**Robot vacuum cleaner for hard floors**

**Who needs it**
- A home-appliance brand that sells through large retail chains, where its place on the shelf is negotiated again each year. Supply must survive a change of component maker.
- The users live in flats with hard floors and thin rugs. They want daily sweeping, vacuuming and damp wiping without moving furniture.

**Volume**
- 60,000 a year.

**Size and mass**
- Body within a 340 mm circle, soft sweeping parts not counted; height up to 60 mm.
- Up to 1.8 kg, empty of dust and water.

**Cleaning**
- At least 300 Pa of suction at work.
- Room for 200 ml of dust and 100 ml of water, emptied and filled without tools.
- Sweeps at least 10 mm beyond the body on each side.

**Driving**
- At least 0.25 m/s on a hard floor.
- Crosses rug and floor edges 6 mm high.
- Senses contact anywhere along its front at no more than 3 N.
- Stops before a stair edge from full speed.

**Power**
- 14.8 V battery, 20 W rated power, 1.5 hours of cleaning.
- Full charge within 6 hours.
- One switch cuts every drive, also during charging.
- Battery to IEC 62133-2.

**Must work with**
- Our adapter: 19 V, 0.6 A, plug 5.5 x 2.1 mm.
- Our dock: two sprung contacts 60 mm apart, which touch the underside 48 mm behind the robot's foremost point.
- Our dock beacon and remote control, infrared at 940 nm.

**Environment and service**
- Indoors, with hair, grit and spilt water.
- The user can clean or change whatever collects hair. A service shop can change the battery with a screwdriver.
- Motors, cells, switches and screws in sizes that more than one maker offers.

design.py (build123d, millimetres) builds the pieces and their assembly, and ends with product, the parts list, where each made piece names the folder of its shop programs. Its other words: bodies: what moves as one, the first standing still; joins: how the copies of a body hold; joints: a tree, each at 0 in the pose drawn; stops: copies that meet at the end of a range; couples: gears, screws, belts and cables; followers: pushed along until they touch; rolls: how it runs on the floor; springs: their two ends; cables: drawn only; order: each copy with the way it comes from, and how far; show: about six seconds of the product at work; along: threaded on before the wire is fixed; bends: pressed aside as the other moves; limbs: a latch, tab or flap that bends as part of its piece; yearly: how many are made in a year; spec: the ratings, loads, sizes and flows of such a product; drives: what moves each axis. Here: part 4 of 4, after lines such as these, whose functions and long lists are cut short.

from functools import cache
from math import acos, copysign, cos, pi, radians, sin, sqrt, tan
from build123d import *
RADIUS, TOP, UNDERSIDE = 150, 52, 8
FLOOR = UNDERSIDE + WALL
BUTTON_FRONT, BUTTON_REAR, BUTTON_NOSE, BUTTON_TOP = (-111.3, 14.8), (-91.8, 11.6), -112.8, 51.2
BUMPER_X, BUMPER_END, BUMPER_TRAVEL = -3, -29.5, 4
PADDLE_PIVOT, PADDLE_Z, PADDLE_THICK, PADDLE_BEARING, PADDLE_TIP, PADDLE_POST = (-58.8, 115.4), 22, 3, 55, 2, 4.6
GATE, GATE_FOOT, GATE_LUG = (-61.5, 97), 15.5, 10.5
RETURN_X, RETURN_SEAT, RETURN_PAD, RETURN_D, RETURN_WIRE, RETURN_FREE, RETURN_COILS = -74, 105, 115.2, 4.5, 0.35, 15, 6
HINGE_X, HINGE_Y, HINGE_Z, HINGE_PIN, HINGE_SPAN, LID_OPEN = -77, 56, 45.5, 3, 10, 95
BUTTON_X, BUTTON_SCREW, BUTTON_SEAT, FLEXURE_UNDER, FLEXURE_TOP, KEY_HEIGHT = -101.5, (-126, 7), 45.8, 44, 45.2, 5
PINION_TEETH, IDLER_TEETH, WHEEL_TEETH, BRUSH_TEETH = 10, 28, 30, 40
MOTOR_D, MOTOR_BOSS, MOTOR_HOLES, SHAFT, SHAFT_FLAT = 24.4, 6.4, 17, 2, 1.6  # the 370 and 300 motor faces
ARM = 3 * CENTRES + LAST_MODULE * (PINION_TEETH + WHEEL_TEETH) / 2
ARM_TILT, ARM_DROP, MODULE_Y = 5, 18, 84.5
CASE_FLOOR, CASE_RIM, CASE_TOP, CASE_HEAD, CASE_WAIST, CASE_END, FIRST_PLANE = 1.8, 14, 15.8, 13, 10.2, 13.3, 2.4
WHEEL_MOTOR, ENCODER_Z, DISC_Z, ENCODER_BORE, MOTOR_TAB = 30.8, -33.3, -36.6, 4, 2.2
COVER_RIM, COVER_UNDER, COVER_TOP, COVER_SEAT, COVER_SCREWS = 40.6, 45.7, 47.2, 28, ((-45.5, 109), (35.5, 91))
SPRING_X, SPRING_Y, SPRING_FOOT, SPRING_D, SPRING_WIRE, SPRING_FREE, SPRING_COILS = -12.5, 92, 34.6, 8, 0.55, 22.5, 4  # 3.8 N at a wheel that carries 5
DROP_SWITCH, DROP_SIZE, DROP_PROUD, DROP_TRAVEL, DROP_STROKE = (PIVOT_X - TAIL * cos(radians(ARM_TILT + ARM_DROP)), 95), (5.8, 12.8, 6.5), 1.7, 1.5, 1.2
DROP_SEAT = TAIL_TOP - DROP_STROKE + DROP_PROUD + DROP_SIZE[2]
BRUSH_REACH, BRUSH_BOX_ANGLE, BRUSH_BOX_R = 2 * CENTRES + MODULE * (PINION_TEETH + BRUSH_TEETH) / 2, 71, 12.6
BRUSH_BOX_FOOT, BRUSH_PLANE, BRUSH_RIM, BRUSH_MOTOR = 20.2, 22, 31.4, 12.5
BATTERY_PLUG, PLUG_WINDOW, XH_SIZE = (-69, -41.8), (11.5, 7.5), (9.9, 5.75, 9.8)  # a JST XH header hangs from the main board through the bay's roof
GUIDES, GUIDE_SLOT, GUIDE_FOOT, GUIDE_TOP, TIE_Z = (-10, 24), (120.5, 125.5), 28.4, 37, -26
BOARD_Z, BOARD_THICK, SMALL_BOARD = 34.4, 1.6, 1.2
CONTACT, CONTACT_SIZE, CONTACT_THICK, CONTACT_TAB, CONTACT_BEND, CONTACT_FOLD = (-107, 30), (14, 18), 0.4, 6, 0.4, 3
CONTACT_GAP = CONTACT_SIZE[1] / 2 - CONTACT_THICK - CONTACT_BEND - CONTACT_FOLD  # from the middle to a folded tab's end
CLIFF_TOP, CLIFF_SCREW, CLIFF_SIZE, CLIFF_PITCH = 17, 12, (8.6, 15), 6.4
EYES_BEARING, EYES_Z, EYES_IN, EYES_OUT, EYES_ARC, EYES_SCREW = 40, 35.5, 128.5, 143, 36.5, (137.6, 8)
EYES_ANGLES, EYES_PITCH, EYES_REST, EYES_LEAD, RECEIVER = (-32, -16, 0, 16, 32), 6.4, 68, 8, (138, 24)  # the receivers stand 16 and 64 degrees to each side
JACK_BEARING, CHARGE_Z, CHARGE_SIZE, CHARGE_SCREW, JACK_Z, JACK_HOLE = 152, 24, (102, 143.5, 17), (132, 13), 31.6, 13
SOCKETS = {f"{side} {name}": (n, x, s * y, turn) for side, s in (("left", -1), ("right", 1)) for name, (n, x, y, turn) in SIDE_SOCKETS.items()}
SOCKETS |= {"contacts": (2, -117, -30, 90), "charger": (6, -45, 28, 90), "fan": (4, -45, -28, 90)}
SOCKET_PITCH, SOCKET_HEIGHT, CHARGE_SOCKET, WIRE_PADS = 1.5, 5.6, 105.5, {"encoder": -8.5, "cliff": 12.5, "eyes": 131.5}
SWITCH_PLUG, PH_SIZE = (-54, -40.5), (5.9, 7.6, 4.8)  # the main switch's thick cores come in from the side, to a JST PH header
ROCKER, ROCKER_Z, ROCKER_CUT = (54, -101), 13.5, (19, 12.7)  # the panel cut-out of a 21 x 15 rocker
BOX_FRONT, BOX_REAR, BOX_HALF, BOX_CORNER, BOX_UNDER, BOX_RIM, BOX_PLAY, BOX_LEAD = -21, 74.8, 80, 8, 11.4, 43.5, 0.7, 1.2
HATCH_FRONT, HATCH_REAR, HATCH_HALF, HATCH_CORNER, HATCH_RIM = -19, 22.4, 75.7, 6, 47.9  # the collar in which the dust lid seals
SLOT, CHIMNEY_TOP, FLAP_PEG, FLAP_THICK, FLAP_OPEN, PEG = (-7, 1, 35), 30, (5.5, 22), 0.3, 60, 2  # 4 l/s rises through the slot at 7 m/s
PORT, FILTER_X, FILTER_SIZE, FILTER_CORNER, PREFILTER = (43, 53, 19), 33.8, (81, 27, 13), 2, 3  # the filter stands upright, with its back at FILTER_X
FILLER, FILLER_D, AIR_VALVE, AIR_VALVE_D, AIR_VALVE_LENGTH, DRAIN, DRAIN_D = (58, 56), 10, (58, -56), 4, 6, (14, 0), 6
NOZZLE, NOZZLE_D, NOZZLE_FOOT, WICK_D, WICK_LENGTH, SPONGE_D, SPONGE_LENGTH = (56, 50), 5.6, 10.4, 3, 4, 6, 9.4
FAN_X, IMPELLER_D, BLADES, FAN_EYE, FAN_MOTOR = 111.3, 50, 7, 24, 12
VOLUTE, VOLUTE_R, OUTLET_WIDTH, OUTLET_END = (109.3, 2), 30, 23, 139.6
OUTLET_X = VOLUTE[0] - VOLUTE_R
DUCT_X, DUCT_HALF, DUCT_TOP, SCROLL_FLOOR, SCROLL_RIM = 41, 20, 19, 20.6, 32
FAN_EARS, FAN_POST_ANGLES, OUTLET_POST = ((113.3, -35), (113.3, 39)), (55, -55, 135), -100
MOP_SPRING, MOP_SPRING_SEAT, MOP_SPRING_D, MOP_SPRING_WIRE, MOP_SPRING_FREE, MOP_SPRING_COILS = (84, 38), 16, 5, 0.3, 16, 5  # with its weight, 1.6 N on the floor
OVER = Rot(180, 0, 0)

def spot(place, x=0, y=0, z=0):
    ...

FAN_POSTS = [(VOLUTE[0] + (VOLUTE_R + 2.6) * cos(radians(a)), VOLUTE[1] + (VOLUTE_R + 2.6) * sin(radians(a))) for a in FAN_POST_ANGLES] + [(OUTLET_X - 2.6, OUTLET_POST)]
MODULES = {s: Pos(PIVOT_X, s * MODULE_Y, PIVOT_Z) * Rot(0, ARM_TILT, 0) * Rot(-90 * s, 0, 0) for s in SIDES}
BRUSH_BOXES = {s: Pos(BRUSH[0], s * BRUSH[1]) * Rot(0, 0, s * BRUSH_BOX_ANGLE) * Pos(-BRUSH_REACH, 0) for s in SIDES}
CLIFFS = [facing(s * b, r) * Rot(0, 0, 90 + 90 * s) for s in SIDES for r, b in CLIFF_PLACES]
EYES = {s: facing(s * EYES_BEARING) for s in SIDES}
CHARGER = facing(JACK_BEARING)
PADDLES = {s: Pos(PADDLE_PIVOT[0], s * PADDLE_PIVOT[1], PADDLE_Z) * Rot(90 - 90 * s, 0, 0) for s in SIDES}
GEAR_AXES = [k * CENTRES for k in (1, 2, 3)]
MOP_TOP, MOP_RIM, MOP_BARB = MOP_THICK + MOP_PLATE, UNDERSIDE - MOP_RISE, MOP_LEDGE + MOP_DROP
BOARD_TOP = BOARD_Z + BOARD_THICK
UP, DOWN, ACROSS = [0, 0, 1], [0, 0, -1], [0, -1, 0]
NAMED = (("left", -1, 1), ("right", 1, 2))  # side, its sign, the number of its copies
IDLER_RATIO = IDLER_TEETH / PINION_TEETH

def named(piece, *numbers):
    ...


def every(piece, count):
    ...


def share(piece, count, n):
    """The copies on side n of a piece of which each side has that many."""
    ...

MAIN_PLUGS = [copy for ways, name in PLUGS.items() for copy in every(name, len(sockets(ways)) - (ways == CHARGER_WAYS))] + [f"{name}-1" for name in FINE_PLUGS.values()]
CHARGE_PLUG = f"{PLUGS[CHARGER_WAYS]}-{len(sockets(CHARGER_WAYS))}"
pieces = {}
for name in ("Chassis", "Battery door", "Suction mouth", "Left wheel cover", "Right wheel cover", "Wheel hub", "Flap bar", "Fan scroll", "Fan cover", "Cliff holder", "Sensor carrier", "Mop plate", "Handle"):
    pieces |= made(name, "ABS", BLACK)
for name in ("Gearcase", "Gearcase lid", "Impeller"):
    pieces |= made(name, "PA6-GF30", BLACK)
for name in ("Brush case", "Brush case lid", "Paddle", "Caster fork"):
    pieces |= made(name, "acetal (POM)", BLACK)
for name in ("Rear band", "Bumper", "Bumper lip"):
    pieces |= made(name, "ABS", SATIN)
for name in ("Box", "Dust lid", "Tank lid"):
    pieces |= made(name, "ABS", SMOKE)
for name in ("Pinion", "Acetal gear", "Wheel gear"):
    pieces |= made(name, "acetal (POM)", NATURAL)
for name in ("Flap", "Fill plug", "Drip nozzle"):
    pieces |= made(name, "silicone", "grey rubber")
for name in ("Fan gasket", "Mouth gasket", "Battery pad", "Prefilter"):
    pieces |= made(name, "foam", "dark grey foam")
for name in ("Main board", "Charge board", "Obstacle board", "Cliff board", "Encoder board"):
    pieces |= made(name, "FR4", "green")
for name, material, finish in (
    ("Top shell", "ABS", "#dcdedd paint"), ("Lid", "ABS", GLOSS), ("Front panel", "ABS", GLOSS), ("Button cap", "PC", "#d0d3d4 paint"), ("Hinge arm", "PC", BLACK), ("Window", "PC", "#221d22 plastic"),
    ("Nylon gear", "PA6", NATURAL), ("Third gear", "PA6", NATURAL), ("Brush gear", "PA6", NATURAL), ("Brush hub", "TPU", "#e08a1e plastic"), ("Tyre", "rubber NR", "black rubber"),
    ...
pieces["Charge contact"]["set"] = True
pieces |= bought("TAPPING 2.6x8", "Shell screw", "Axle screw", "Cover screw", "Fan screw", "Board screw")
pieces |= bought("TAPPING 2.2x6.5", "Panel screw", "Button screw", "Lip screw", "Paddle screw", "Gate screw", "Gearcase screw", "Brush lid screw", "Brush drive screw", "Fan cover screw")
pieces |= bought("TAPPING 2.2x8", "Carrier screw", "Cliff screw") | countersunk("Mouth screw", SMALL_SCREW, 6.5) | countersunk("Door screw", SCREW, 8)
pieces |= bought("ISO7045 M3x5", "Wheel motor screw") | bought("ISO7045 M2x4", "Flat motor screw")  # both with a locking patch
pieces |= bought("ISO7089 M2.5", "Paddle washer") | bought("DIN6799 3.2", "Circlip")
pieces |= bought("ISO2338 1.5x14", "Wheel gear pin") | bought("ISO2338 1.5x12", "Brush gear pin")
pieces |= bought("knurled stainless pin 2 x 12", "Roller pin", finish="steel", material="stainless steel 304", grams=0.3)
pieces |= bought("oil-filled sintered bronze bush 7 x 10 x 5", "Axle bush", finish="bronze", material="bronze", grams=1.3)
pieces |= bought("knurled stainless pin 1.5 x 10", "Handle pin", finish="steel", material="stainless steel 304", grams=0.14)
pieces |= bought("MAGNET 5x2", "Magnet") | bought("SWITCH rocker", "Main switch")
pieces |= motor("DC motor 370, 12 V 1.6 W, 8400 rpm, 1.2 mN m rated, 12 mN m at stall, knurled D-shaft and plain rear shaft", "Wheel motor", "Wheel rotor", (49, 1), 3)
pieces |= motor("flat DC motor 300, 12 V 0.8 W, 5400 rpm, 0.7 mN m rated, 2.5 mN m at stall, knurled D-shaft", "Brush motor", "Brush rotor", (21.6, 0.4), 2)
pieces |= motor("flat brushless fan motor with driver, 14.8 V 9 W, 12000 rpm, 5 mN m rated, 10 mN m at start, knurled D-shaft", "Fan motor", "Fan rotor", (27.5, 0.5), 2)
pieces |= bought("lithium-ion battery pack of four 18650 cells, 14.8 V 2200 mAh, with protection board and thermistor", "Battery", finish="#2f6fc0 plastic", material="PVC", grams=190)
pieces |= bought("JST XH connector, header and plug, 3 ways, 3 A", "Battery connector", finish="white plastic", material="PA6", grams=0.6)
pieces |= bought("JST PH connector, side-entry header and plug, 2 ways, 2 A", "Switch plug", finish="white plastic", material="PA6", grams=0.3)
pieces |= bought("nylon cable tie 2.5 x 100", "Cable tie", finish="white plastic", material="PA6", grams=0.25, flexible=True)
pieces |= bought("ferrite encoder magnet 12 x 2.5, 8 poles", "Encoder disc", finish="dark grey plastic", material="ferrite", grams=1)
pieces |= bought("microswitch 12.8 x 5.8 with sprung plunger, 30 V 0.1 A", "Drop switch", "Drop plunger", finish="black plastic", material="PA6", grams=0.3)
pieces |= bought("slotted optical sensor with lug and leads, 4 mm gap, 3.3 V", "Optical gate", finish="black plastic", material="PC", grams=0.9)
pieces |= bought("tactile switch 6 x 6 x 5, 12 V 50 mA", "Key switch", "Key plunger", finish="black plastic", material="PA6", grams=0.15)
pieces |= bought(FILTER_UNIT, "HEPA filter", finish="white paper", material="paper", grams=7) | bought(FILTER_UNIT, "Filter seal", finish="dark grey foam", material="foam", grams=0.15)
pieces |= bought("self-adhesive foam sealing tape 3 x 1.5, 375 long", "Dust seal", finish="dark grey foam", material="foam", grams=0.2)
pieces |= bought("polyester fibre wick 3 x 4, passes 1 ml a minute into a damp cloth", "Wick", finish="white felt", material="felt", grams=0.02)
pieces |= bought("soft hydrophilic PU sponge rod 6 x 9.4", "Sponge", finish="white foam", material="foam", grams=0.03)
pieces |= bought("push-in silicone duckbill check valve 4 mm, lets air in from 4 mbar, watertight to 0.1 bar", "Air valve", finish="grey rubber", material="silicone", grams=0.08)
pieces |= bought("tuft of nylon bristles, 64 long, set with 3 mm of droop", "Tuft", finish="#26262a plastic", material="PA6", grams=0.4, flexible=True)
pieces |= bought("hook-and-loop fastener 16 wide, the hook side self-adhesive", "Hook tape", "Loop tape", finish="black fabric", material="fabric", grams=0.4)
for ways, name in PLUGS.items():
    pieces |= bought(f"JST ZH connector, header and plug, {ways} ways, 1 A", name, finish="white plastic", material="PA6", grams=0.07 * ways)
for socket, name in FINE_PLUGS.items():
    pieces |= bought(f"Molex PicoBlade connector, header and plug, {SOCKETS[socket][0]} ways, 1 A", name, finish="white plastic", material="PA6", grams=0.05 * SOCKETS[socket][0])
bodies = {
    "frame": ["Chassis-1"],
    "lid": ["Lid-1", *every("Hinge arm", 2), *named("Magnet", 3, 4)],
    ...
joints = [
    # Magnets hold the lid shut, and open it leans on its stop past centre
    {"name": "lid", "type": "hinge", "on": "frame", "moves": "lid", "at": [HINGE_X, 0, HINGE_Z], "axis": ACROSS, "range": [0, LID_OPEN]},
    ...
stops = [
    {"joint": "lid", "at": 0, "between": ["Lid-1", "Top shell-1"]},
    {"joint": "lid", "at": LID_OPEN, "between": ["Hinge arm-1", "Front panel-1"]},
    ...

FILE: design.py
joins = [
    ["Window-1", "Bumper-1", "glue"], ["Caster stem-1", "Caster fork-1", "press"], ["Roller pin-1", "Caster roller-1", "press"], ["Roller pin-1", "Caster fork-1", "snap"], ["Circlip-1", "Caster stem-1", "snap"],
    ["Impeller-1", "Fan rotor-1", "press"], ["Fan gasket-1", "Fan scroll-1", "glue"], ["Mouth gasket-1", "Chassis-1", "glue"], ["Trailing strip-1", "Suction mouth-1", "glue"],
    ["Tank lid-1", "Box-1", "weld"],  # ultrasonically along rim and partition, and with solvent round the filter's frame
    ["Dust seal-1", "Dust lid-1", "glue"], ["Dust seal-1", "Tank lid-1", "press"], ["Dust lid-1", "Box-1", "snap"], ["Fill plug-1", "Tank lid-1", "press"], ["Air valve-1", "Tank lid-1", "press"], ["Flap bar-1", "Box-1", "weld"],
    ["Filter seal-1", "Tank lid-1", "press"], ["Prefilter-1", "HEPA filter-1", "press"], ["Mop plate-1", "Chassis-1", "snap"], ["Battery pad-1", "Chassis-1", "glue"],
    ["Main switch-1", "Chassis-1", "snap"], ["Key switch-1", "Main board-1", "solder"],
    *[[f"Hook tape-{n}", "Mop plate-1", "glue"] for n in (1, 2, 3)], *[[f"Loop tape-{n}", "Mop-1", "sew"] for n in (1, 2, 3)],
    # Each connector is drawn with its plug in it: only the header is soldered, and the plug pulls out
    [CHARGE_PLUG, "Charge board-1", "solder"], *[[plug, "Main board-1", "solder"] for plug in [*MAIN_PLUGS, "Switch plug-1", "Battery connector-1"]],
]
couples, followers, springs, sub_assemblies = [], [], [], []
# Wheels: 1.2 mN m x 65.9 x 0.65 gives 0.05 N m, and 3.5 mN m at the driver's current limit 0.15. Brushes: 0.7 mN m x 31.4 x 0.72.
drives = [{"joint": "fan", "by": ["Fan motor-1", "Fan rotor-1"], "rated": 0.005, "peak": 0.01, "speed": 72000}]


def put(copies, way=None, travel=25, **more):
    copies = [copies] if isinstance(copies, str) else copies
    return {"put": copies, "from": way, "travel": travel, **more} if way else {"put": copies, **more}


def gear_train(on, axis, stages):
    """From the driven shaft back to the motor; each stage is (body, its gear, where it turns, teeth driven over teeth driving)."""
    (drive, wheel, _, ratio), *rest = stages
    for body, gear, at, next_ratio in rest:
        joints.append({"name": body, "type": "hinge", "on": on, "moves": body, "at": at, "axis": axis})
        couples.append({"follows": body, "drive": drive, "ratio": -ratio, "between": [gear, wheel]})
        bodies.setdefault(body, []).append(gear)
        drive, wheel, ratio = body, gear, next_ratio


for side, s, n in NAMED:
    one = lambda *names: [f"{name}-{n}" for name in names]
    arm, wheel, brush, paddle, plunger = (f"{side} {link}" for link in ("arm", "wheel", "brush", "paddle", "plunger"))
    out, inward, cover = [0, s, 0], [0, -s, 0], f"{side.title()} wheel cover-1"
    first, third = one("Nylon gear", "Third gear")
    on_arm = lambda x: spot(MODULES[s], x, 0, CASE_RIM / 2)
    on_box = lambda x: spot(BRUSH_BOXES[s], x, 0, BRUSH_PLANE)
    bodies |= {
        arm: one("Gearcase", "Gearcase lid", "Axle bush", "Wheel motor", "Encoder board", "Cable tie") + share("Gearcase screw", 4, n) + share("Wheel motor screw", 2, n) + share("Wheel gear pin", 3, n),
        wheel: one("Wheel gear", "Wheel hub", "Tyre", "Axle screw"),
        f"{wheel} rotor": one("Wheel rotor", "Encoder disc"),
        brush: one("Brush gear", "Brush hub") + share("Tuft", 3, n),
        f"{brush} rotor": one("Brush rotor"),
        paddle: one("Paddle"),
        plunger: one("Drop plunger"),
    }
    joints += [
        {"name": f"{side} suspension", "type": "hinge", "on": "frame", "moves": arm, "at": on_arm(0), "axis": [0, 1, 0], "range": [0, ARM_DROP], "lifted": True},
        {"name": wheel, "type": "hinge", "on": arm, "moves": wheel, "at": on_arm(ARM), "axis": ACROSS},
        {"name": brush, "type": "hinge", "on": "frame", "moves": brush, "at": on_box(BRUSH_REACH), "axis": [0, 0, s]},
        {"name": paddle, "type": "hinge", "on": "frame", "moves": paddle, "at": spot(PADDLES[s]), "axis": [0, 0, s], "range": [0, 7]},
        {"name": plunger, "type": "slide", "on": "frame", "moves": plunger, "at": [DROP_SWITCH[0], s * DROP_SWITCH[1], DROP_SEAT - DROP_SIZE[2]], "axis": UP, "range": [0, DROP_TRAVEL]},
    ]
    gear_train(arm, ACROSS, [
        (wheel, f"Wheel gear-{n}", None, WHEEL_TEETH / PINION_TEETH),
        (f"{wheel} gear 3", third, on_arm(GEAR_AXES[2]), IDLER_RATIO),
        (f"{wheel} gear 2", f"Acetal gear-{n}", on_arm(GEAR_AXES[1]), IDLER_RATIO),
        (f"{wheel} gear 1", first, on_arm(GEAR_AXES[0]), IDLER_RATIO),
        (f"{wheel} rotor", f"Pinion-{n}", on_arm(0), None),
    ])
    gear_train("frame", [0, 0, s], [
        (brush, f"Brush gear-{n}", None, BRUSH_TEETH / PINION_TEETH),
        (f"{brush} gear 2", f"Acetal gear-{n + 2}", on_box(GEAR_AXES[1]), IDLER_RATIO),
        (f"{brush} gear 1", f"Nylon gear-{n + 2}", on_box(GEAR_AXES[0]), IDLER_RATIO),
        (f"{brush} rotor", f"Pinion-{n + 2}", on_box(0), None),
    ])
    drives += [
        {"joint": wheel, "by": one("Wheel motor", "Wheel rotor"), "rated": 0.05, "peak": 0.15, "speed": 765},
        {"joint": brush, "by": one("Brush motor", "Brush rotor"), "rated": 0.015, "peak": 0.04, "speed": 1020},
    ]
    stops += [{"joint": f"{side} suspension", "at": at, "between": [f"Gearcase-{n}", cover]} for at in (0, ARM_DROP)]
    followers += [{"joint": paddle, "between": [f"Paddle-{n}", "Bumper-1"], "toward": -1}, {"joint": plunger, "between": one("Drop plunger", "Gearcase"), "toward": -1}]
    springs += [
        {"copy": f"Suspension spring-{n}", "from": [arm, [SPRING_X, s * SPRING_Y, SPRING_FOOT]], "to": ["frame", [SPRING_X, s * SPRING_Y, COVER_UNDER]]},
        {"copy": f"Return spring-{n}", "from": ["frame", [RETURN_X, s * RETURN_SEAT, PADDLE_Z]], "to": [paddle, [RETURN_X, s * RETURN_PAD, PADDLE_Z]]},
        {"copy": f"Mop spring-{n}", "from": ["mop", [MOP_SPRING[0], s * MOP_SPRING[1], MOP_TOP]], "to": ["frame", [MOP_SPRING[0], s * MOP_SPRING[1], MOP_SPRING_SEAT]]},
    ]
    joins += [
        [*one("Pinion", "Wheel rotor"), "press"], [*one("Encoder disc", "Wheel rotor"), "glue"], [*one("Encoder board", "Wheel motor"), "solder"], [*one("Tyre", "Wheel hub"), "press"],
        [*one("Cable tie", "Wheel motor"), "tie"], [*one("Axle bush", "Gearcase lid"), "press"],
        *[[pin, f"Gearcase-{n}", "press"] for pin in share("Wheel gear pin", 3, n)], *[[pin, f"Brush case-{n}", "press"] for pin in share("Brush gear pin", 2, n)],
        [f"Pinion-{n + 2}", f"Brush rotor-{n}", "press"], [*one("Brush hub", "Brush gear"), "press"], [f"Drop switch-{n}", cover, "glue"],
        [f"Charge contact-{n}", "Chassis-1", "stake"],  # its tabs are folded over
        [f"Hinge arm-{n}", "Lid-1", "weld"], [f"Magnet-{n}", "Top shell-1", "glue"], [f"Magnet-{n + 2}", "Lid-1", "glue"], [f"Handle pin-{n}", "Tank lid-1", "press"],
        [f"Drip nozzle-{n}", "Box-1", "press"], [f"Wick-{n}", f"Drip nozzle-{n}", "press"], [f"Magnet-{n + 4}", "Chassis-1", "glue"], [f"Magnet-{n + 6}", "Box-1", "glue"],
        [f"Sponge-{n}", "Mop plate-1", "press"],
        *[[f"Brush hub-{n}", tuft, "overmould"] for tuft in share("Tuft", 3, n)],
    ]
    sub_assemblies += [
        {"group": f"{side} wheel module", "steps": [
            put(f"Gearcase-{n}"), put(share("Wheel gear pin", 3, n), out), put(one("Wheel motor", "Wheel rotor"), inward), put(share("Wheel motor screw", 2, n), out),
            *[put(gear, out) for gear in (f"Pinion-{n}", first, f"Acetal gear-{n}", third, f"Wheel gear-{n}")],
            {"group": f"{side} gearcase lid", "steps": [put(f"Gearcase lid-{n}"), put(f"Axle bush-{n}", inward)]}, put(f"@{side} gearcase lid", out), put(share("Gearcase screw", 4, n), out),
            {"group": wheel, "steps": [put(f"Wheel hub-{n}"), put(f"Tyre-{n}", inward)]}, put(f"@{wheel}", out), put(f"Axle screw-{n}", out),
            put(f"Encoder board-{n}", inward), put(f"Encoder disc-{n}", inward), put(f"Cable tie-{n}", in_place="tied")]},
        {"group": f"{side} brush drive", "steps": [
            put(f"Brush case-{n}"), put(share("Brush gear pin", 2, n), UP), *[put(gear, UP) for gear in (f"Brush gear-{n}", f"Acetal gear-{n + 2}", f"Nylon gear-{n + 2}")],
            {"group": f"{side} brush motor", "steps": [put(f"Brush case lid-{n}"), put(one("Brush motor", "Brush rotor"), UP), put(share("Flat motor screw", 2, n), DOWN), put(f"Pinion-{n + 2}", DOWN)]},
            put(f"@{side} brush motor", UP), put(share("Brush lid screw", 2, n), UP)]},
        {"group": f"{side} cover", "steps": [put(cover), put(one("Drop switch", "Drop plunger"), DOWN)]},
        {"group": paddle, "steps": [put(f"Paddle-{n}"), put(f"Return spring-{n}", inward)]},
        {"group": brush, "steps": [put(share("Tuft", 3, n)), put(f"Brush hub-{n}", in_place="poured")]},  # it is injected round the tufts
    ]

order = [
    *sub_assemblies,
    {"group": "roller", "steps": [put("Caster roller-1"), put("Roller pin-1", ACROSS)]},
    {"group": "caster", "steps": [put("Caster fork-1"), put("Caster stem-1", DOWN), put("@roller", DOWN)]},
    {"group": "mouth", "steps": [put("Suction mouth-1"), put("Trailing strip-1", [1, 0, 0])]},
    {"group": "fan", "steps": [put("Fan cover-1"), put(["Fan motor-1", "Fan rotor-1"], UP), put(named("Flat motor screw", 5, 6), DOWN), put("Impeller-1", DOWN), put("Fan scroll-1", DOWN), put(every("Fan cover screw", len(FAN_POSTS)), UP), put("Fan gasket-1", UP)]},
    {"group": "main board", "steps": [put("Main board-1"), put([*MAIN_PLUGS, "Switch plug-1"], UP), put("Battery connector-1", DOWN), put(["Key switch-1", "Key plunger-1"], UP)]},
    {"group": "charge board", "steps": [put("Charge board-1"), put(CHARGE_PLUG, UP)]},
    {"group": "box", "steps": [
        put("Box-1"), put([*every("Drip nozzle", 2), "Flap-1"], UP, 45), put([*every("Wick", 2), *named("Magnet", 7, 8)], DOWN),
        put("Flap bar-1", UP),
        {"group": "tank lid", "steps": [put("Tank lid-1"), put("Handle-1", UP), put("Handle pin-1", ACROSS), put("Handle pin-2", [0, 1, 0])]}, put("@tank lid", UP), put(["Fill plug-1", "Air valve-1"], UP),
        {"group": "filter", "steps": [put(["HEPA filter-1", "Filter seal-1"]), put("Prefilter-1", [-1, 0, 0])]}, put("@filter", path=[[HATCH_REAR - FILTER_X - 0.5, 0, 0], [0, 0, 40]]),
        {"group": "dust lid", "steps": [put("Dust lid-1"), put("Dust seal-1", DOWN)]}, put("@dust lid", UP)]},
    {"group": "top", "steps": [
        put("Top shell-1"), put("Button cap-1", DOWN), put(every("Button screw", 2), DOWN), put(named("Magnet", 1, 2), UP),
        {"group": "lid", "steps": [put("Lid-1"), put([*every("Hinge arm", 2), *named("Magnet", 3, 4)], DOWN)]}, put("@lid", UP, 30), put("Front panel-1", UP), put(every("Panel screw", 4), DOWN)]},
    {"group": "bumper", "steps": [put("Bumper-1"), put("Window-1", [-1, 0, 0], 130)]},
    # The loop tapes are sewn to the mop before it is pressed onto the hook tapes
    {"group": "mop", "steps": [put("Mop plate-1"), put(every("Sponge", 2) + every("Mop spring", 2), UP), *[put([f"Hook tape-{n}", f"Loop tape-{n}"], DOWN) for n in (1, 2, 3)], put("Mop-1", DOWN)]},
    put("Chassis-1"),
    put([*every("Charge contact", 2), "Main switch-1", "Battery pad-1", "@caster", "@mouth"], DOWN, 40), put("Circlip-1", [-1, 0, 0], 8), put(every("Mouth screw", 2), UP),
    put([*every("Cliff holder", 4), *every("Felt washer", 2), *named("Magnet", 5, 6), "Mouth gasket-1"], UP, 35),
    put(every("Cliff board", 4), UP), put(every("Cliff screw", 4), UP),
    put(["@fan", "@left brush drive", "@right brush drive"], UP, 40), put(every("Fan screw", 2) + every("Brush drive screw", 6), UP),
    put(["@left paddle", "@right paddle"], UP), put(every("Paddle washer", 2), UP), put(every("Paddle screw", 2), UP),
    *[put(f"Optical gate-{n}", path=[[0, -4.6 * s, 0], [0, 0, 35]]) for _, s, n in NAMED], put(every("Gate screw", 2), UP),
    put(["@left wheel module", "@right wheel module"], UP, 50), put(every("Suspension spring", 2), UP), put(["@left cover", "@right cover"], UP), put(every("Cover screw", 4), UP),
    put(every("Obstacle board", 2), UP), put(every("Sensor carrier", 2), UP), put(every("Carrier screw", 4), UP),
    put(["@main board", "@charge board"], UP), put(every("Board screw", 6), UP),
    put("@box", UP, 45), put("@top", UP, 50), put("Rear band-1", UP, 35), put(every("Shell screw", 6), DOWN, 45),
    put("@bumper", [-1, 0, 0], 130), put("Bumper lip-1", DOWN), put(every("Lip screw", 4), DOWN),
    put("Battery-1", DOWN), put("Battery door-1", DOWN), put(every("Door screw", 2), DOWN),
    put(["@left brush", "@right brush", "@mop"], DOWN),
]


def cores(ends, *points, plug, body="frame", held=0, d=1.0):
    """From their terminals, by colour, side by side through the points to a plug; the first ones are held on the body. Signal cores are left out"""
    spots = [Vector(end) for end in ends.values()]
    way = [sum(spots, Vector()) / len(spots), *map(Vector, points), plug.position]
    headings = [(way[min(k + 1, len(way) - 1)] - way[max(k - 1, 0)]).normalized() for k in range(len(way))]
    headings[-1], row = -plug.z_axis.direction, plug.x_axis.direction
    across = [spots[-1] - spots[0] if len(spots) > 1 else row]
    for heading in headings[1:-1]:
        across.append((across[-1] - heading * across[-1].dot(heading)).normalized())
    across.append(row * copysign(1, row.dot(across[-1])))
    lines = [[end, *[p + side * d * (n - (len(spots) - 1) / 2) for p, side in zip(way[1:], across[1:])]] for n, end in enumerate(spots)]
    return [
        {"d": d, "finish": f"{colour} rubber", "through": [[body if k < held else "frame", list(p), list(headings[k])] for k, p in enumerate(line)]}
        for colour, line in zip(ends, lines)
    ]


def lead(socket, ends, *points, **more):
    """Cores to that socket of the main board, into which they turn down on a radius of 3.6."""
    _, x, y, turn = SOCKETS[socket]
    top = Vector(x, y, BOARD_TOP + SOCKET_HEIGHT)
    crest = top + ((Vector(*points[-1][:2], top.Z) - top).normalized() + Vector(UP)) * 3.6
    return cores(ends, *points, crest, plug=Pos(top) * Rot(0, 0, turn), **more)


def terminals(place, **spots):
    return {colour: spot(place, *at) for colour, at in spots.items()}


def on_side(s, *points):
    return [(x, s * y, z) for x, y, z in points]


def round_the_wheel(s, z, out=0):
    """The way from the rear, outside the wheel's well, and in between tower and wheel cover; one that lies further out then climbs over the others."""
    y = GUIDE_SLOT[0] + 1 + out
    return on_side(s, (GUIDES[1], y, z), (GUIDES[0], y, z), (-34, y - 0.3, z), (-54 - out / 2, y - 6, z + 1), (-63.3 - out, 104, z + 3), (-63.3 - out / 2, 88, z + 5 + out), (-59.5, 73, z + 5 + 1.7 * out))


# Rails: pack 14.8 V, 2 A fuse, to FUSED, and through the main switch to VBAT, which alone feeds the drives. The 3.3 V 2 A converter is fed by diodes from VBAT or the adapter.
# Charging: 19 V 0.6 A from jack or contacts, 1 A fuse, through a MAX1873T to FUSED, on the pack's side of the switch. The chip itself holds 0.48 A and 16.8 V, and is off
# until the controller raises its enable line; the controller reads charge current, voltage and the pack's thermistor, and ends the charge. All this is in the "charger" lead.
# Wheel motors: one DRV8871 each on VBAT, pulsed down to 12 V and limited to 0.3 A, by the "wheel" leads, which also carry each Hall encoder's 3.3 V, ground and signal.
# Brush motors: one MOSFET, diode and shunt each on VBAT, pulsed down to 12 V, by the "brush" leads; the controller reads the shunt and stops a brush that draws its 0.15 A of stall.
# Fan: VBAT, 0.7 A, with speed and tacho lines, by the "fan" lead.
# Cliff pairs, obstacle pairs, remote receivers and bumper gates: 3.3 V, to the controller's inputs by the "cliff", "eyes" and "gate" leads. Drop switches: inputs, by the "drop" leads.
# Stop: the main switch breaks VBAT, and that stops every drive, on the charger too. There are no brakes: the drivers short the wheel motors.
cables = [
    *cores(
        terminals(Pos(-30, -35, 12.4), red=(0, 0.5, -0.5), black=(0, -0.5, 0.5)),
        (-36, -36.3, 11.8), (-54, -36.3, 11.8), (-63, -39.3, 13.5), (-68, -41.6, 19), plug=Pos(*BATTERY_PLUG, BOARD_Z - XH_SIZE[2]) * OVER, d=1.3),
    *lead(
        "fan", terminals(Pos(FAN_X, -MOTOR_D / 2, 42), red=(-1, 0), black=(1, 0)),
        (108, -30, 41), (92, -72, 38.5), (62, -114, 35), *round_the_wheel(-1, 30.5, 2.6), (-53, -62, 41.5), (-50.5, -50, 44.5), (-50.3, -37, 45.3)),
    *lead(
        "charger", terminals(CHARGER * Pos(CHARGE_SOCKET, 0, CHARGE_Z + BOARD_THICK + SOCKET_HEIGHT), yellow=(0, -2.5 * SOCKET_PITCH), black=(0, -1.5 * SOCKET_PITCH)),
        (94, 48.2, 34), (92.6, 53, 37.8), (84, 84, 37), (62, 112, 34), *round_the_wheel(1, 30.5, 2.6), (-53, 62, 41), (-50.5, 50, 44.5), (-50.3, 37, 45.3)),
]
for colour, k, z in (("red", 1, 31.2), ("brown", -1, 29.4)):
    x = ROCKER[0] + 3.5 * k
    cables += cores(
        {colour: (x, ROCKER[1], ROCKER_Z + 17.1)},
        (x - 3, ROCKER[1] - 7, 35), (40, -118, z + 1), *round_the_wheel(-1, z), (-56 + k, -62, z + 6), (SWITCH_PLUG[0] + k, -54, BOARD_TOP + 2.2 + k / 3),
        plug=Pos(SWITCH_PLUG[0] + k, SWITCH_PLUG[1] - PH_SIZE[1] / 2 - 2, BOARD_TOP + PH_SIZE[2] / 2) * Rot(90, 0, 0), d=1.5)
for side, s, n in NAMED:
    encoder = MODULES[s] * Pos(WIRE_PADS["encoder"], 0, ENCODER_Z - SMALL_BOARD) * OVER
    drop = Pos(DROP_SWITCH[0], s * DROP_SWITCH[1], DROP_SEAT + 2.4)
    front_cliff, side_cliff = (terminals(place * Pos(0, -WIRE_PADS["cliff"], CLIFF_TOP + SMALL_BOARD), orange=(-3, 0), black=(1, 0)) for place in CLIFFS[2 * n - 2 : 2 * n])
    cables += [
        *lead(
            f"{side} wheel", terminals(encoder, red=(0, -4), black=(0, 0), blue=(0, 4)),
            *[spot(MODULES[s], x - MOTOR_D / 2, 0, z) for x, z in ((-0.2, -37.4), (-3.3, -33.5), (-0.9, TIE_Z - 2), (-0.7, TIE_Z + 2))],
            *on_side(s, (-52.5, 65, 29.5), (-51.5, 68, 35), (-46.5, 66, 41), (-43, 59, 44), (-42.5, 51, 45.2)), body=f"{side} arm", held=5),
        *lead(
            f"{side} drop", terminals(drop, white=(-1, -5 * s), black=(1, 0)),
            *on_side(s, (-54.1, 86, 44.2), (-55, 75, 44.6), (-57.5, 58, 45.2), (-58, 44, 45.3))),
        *lead(
            f"{side} gate", terminals(Pos(GATE[0], s * (GATE[1] - 7.5), PADDLE_Z), green=(-1, 0), black=(1, 0)),
            *on_side(s, (-61.3, 83, 23), (-60, 72, 26.5), (-58.5, 60, 33.5), (-57.5, 52, 41), (-55.8, 42, 44.8), (-56, 34, 45.3))),
        *lead(
            f"{side} side cliff", side_cliff,
            *on_side(s, (-51.3, 113.5, 25), (-54.5, 109, 35), (-60.5, 103, 41.5), (-61, 88, 42.5), (-57.5, 72, 42.3), (-54.3, 57, 43), (-53, 44, 45.3), (-53.5, 27, 45.3))),
        *lead(
            f"{side} front cliff", front_cliff,
            *on_side(s, (-131.5, 18.3, 25), (-126, 19.3, 32), (-124.6, 19.5, 41))),
        *lead(
            f"{side} brush", terminals(Pos(*spot(BRUSH_BOXES[s])[:2], 43.5) * Pos(0, -s * MOTOR_D / 2), red=(-1, 0), black=(1, 0)),
            *on_side(s, (-93.8, 41.5, 44.5))),
        *lead(
            f"{side} eyes", terminals(EYES[s] * Rot(0, 0, EYES_LEAD) * Pos(WIRE_PADS["eyes"], 0, EYES_Z + SMALL_BOARD), orange=(0, -9), black=(0, -5)),
            *{-1: [(-96, -87.5, 42), (-107, -73, 43.5)], 1: [(-109, 70, 42)]}[s], *on_side(s, (-111.5, 61, 44), (-110, 51, 45.2))),
    ]
for colour, s, points in (("red", 1, ((-106, 22.5, 17), (-104.5, 18, 26), (-104, 0, 28), (-108, -18, 28.5))), ("black", -1, ((-108, -24.5, 16), (-112, -27, 24)))):
    tab = (CONTACT[0], s * (CONTACT[1] - CONTACT_GAP - 1), FLOOR + CONTACT_THICK)
    cables += lead("contacts", {colour: tab}, *points, *[(x, -30 + 0.75 * s, z) for x, z in ((-119, 30), (-123, 35.5), (-124.2, 41.5))])

flows = [
    {"of": "air", "bar": 0.01, "in": [(SLOT[0] + SLOT[1]) / 2, 0, UNDERSIDE], "out": [OUTLET_X + OUTLET_WIDTH / 2, OUTLET_POST + 8, DUCT_TOP - 3], "open": {"flap": FLAP_OPEN}, "bore": 6},
    # From there the sponges draw the water through the wicks into the mop, all drawn solid
    {"of": "water", "bar": 0.003, "in": [*FILLER, BOX_RIM - 6], "out": [*NOZZLE, NOZZLE_FOOT + WICK_LENGTH + 0.7], "bore": 1},
]

product = {
    "name": "Tecnolab robot vacuum cleaner",
    "yearly": 60000,
    "pieces": pieces,
    "bodies": bodies,
    "joins": joins,
    "joints": joints,
    "stops": stops,
    "couples": couples,
    "followers": followers,
    "springs": springs,
    "bends": [[f"Sponge-{n}", f"{piece}-{n}"] for n in (1, 2) for piece in ("Wick", "Drip nozzle")],
    "drives": drives,
    "rolls": {"along": [-1, 0, 0], "wheels": [["left wheel", "Tyre-1"], ["right wheel", "Tyre-2"], ["caster roller", "Caster roller-1"]]},
    "limbs": [
        {"name": "button", "of": "Button cap-1", "box": [[BUTTON_SCREW[0] + 6, -20, BOARD_Z], [BUTTON_REAR[0] + 2, 20, TOP]], "at": [BUTTON_SCREW[0] + 6, 0, FLEXURE_TOP - 0.6], "axis": [0, 1, 0], "range": [0, 1.2], "with": ["Key plunger-1"]},
        {"name": "flap", "of": "Flap-1", "box": [[SLOT[0] - 3, -40, -1], [SLOT[1] + 1.5, 40, 2]], "at": [SLOT[1] + 1.5, 0, CHIMNEY_TOP + FLAP_THICK / 2], "axis": [0, 1, 0], "range": [0, FLAP_OPEN]},
    ],
    "cables": cables,
    "order": order,
    "show": [
        {"move": {"roll": 300, "left brush": 1440, "right brush": 1440, "fan": 3600}, "seconds": 2, "steady": True},
        {"move": {"bumper": BUMPER_TRAVEL}, "seconds": 0.3},
        {"move": {"bumper": 0, "roll": 180, "left brush": 2160, "right brush": 2160, "fan": 5400}, "seconds": 1},
        {"move": {"lid": LID_OPEN}, "seconds": 1},
        {"move": {"handle": 90}, "seconds": 0.5},
        {"move": {"box": 42}, "seconds": 1.2},
    ],
    "spec": {"grams": 1500, "volts": 14.8, "watts": 20, "run_hours": 1.5, "size": [None, None, TOP], "flows": flows},
}
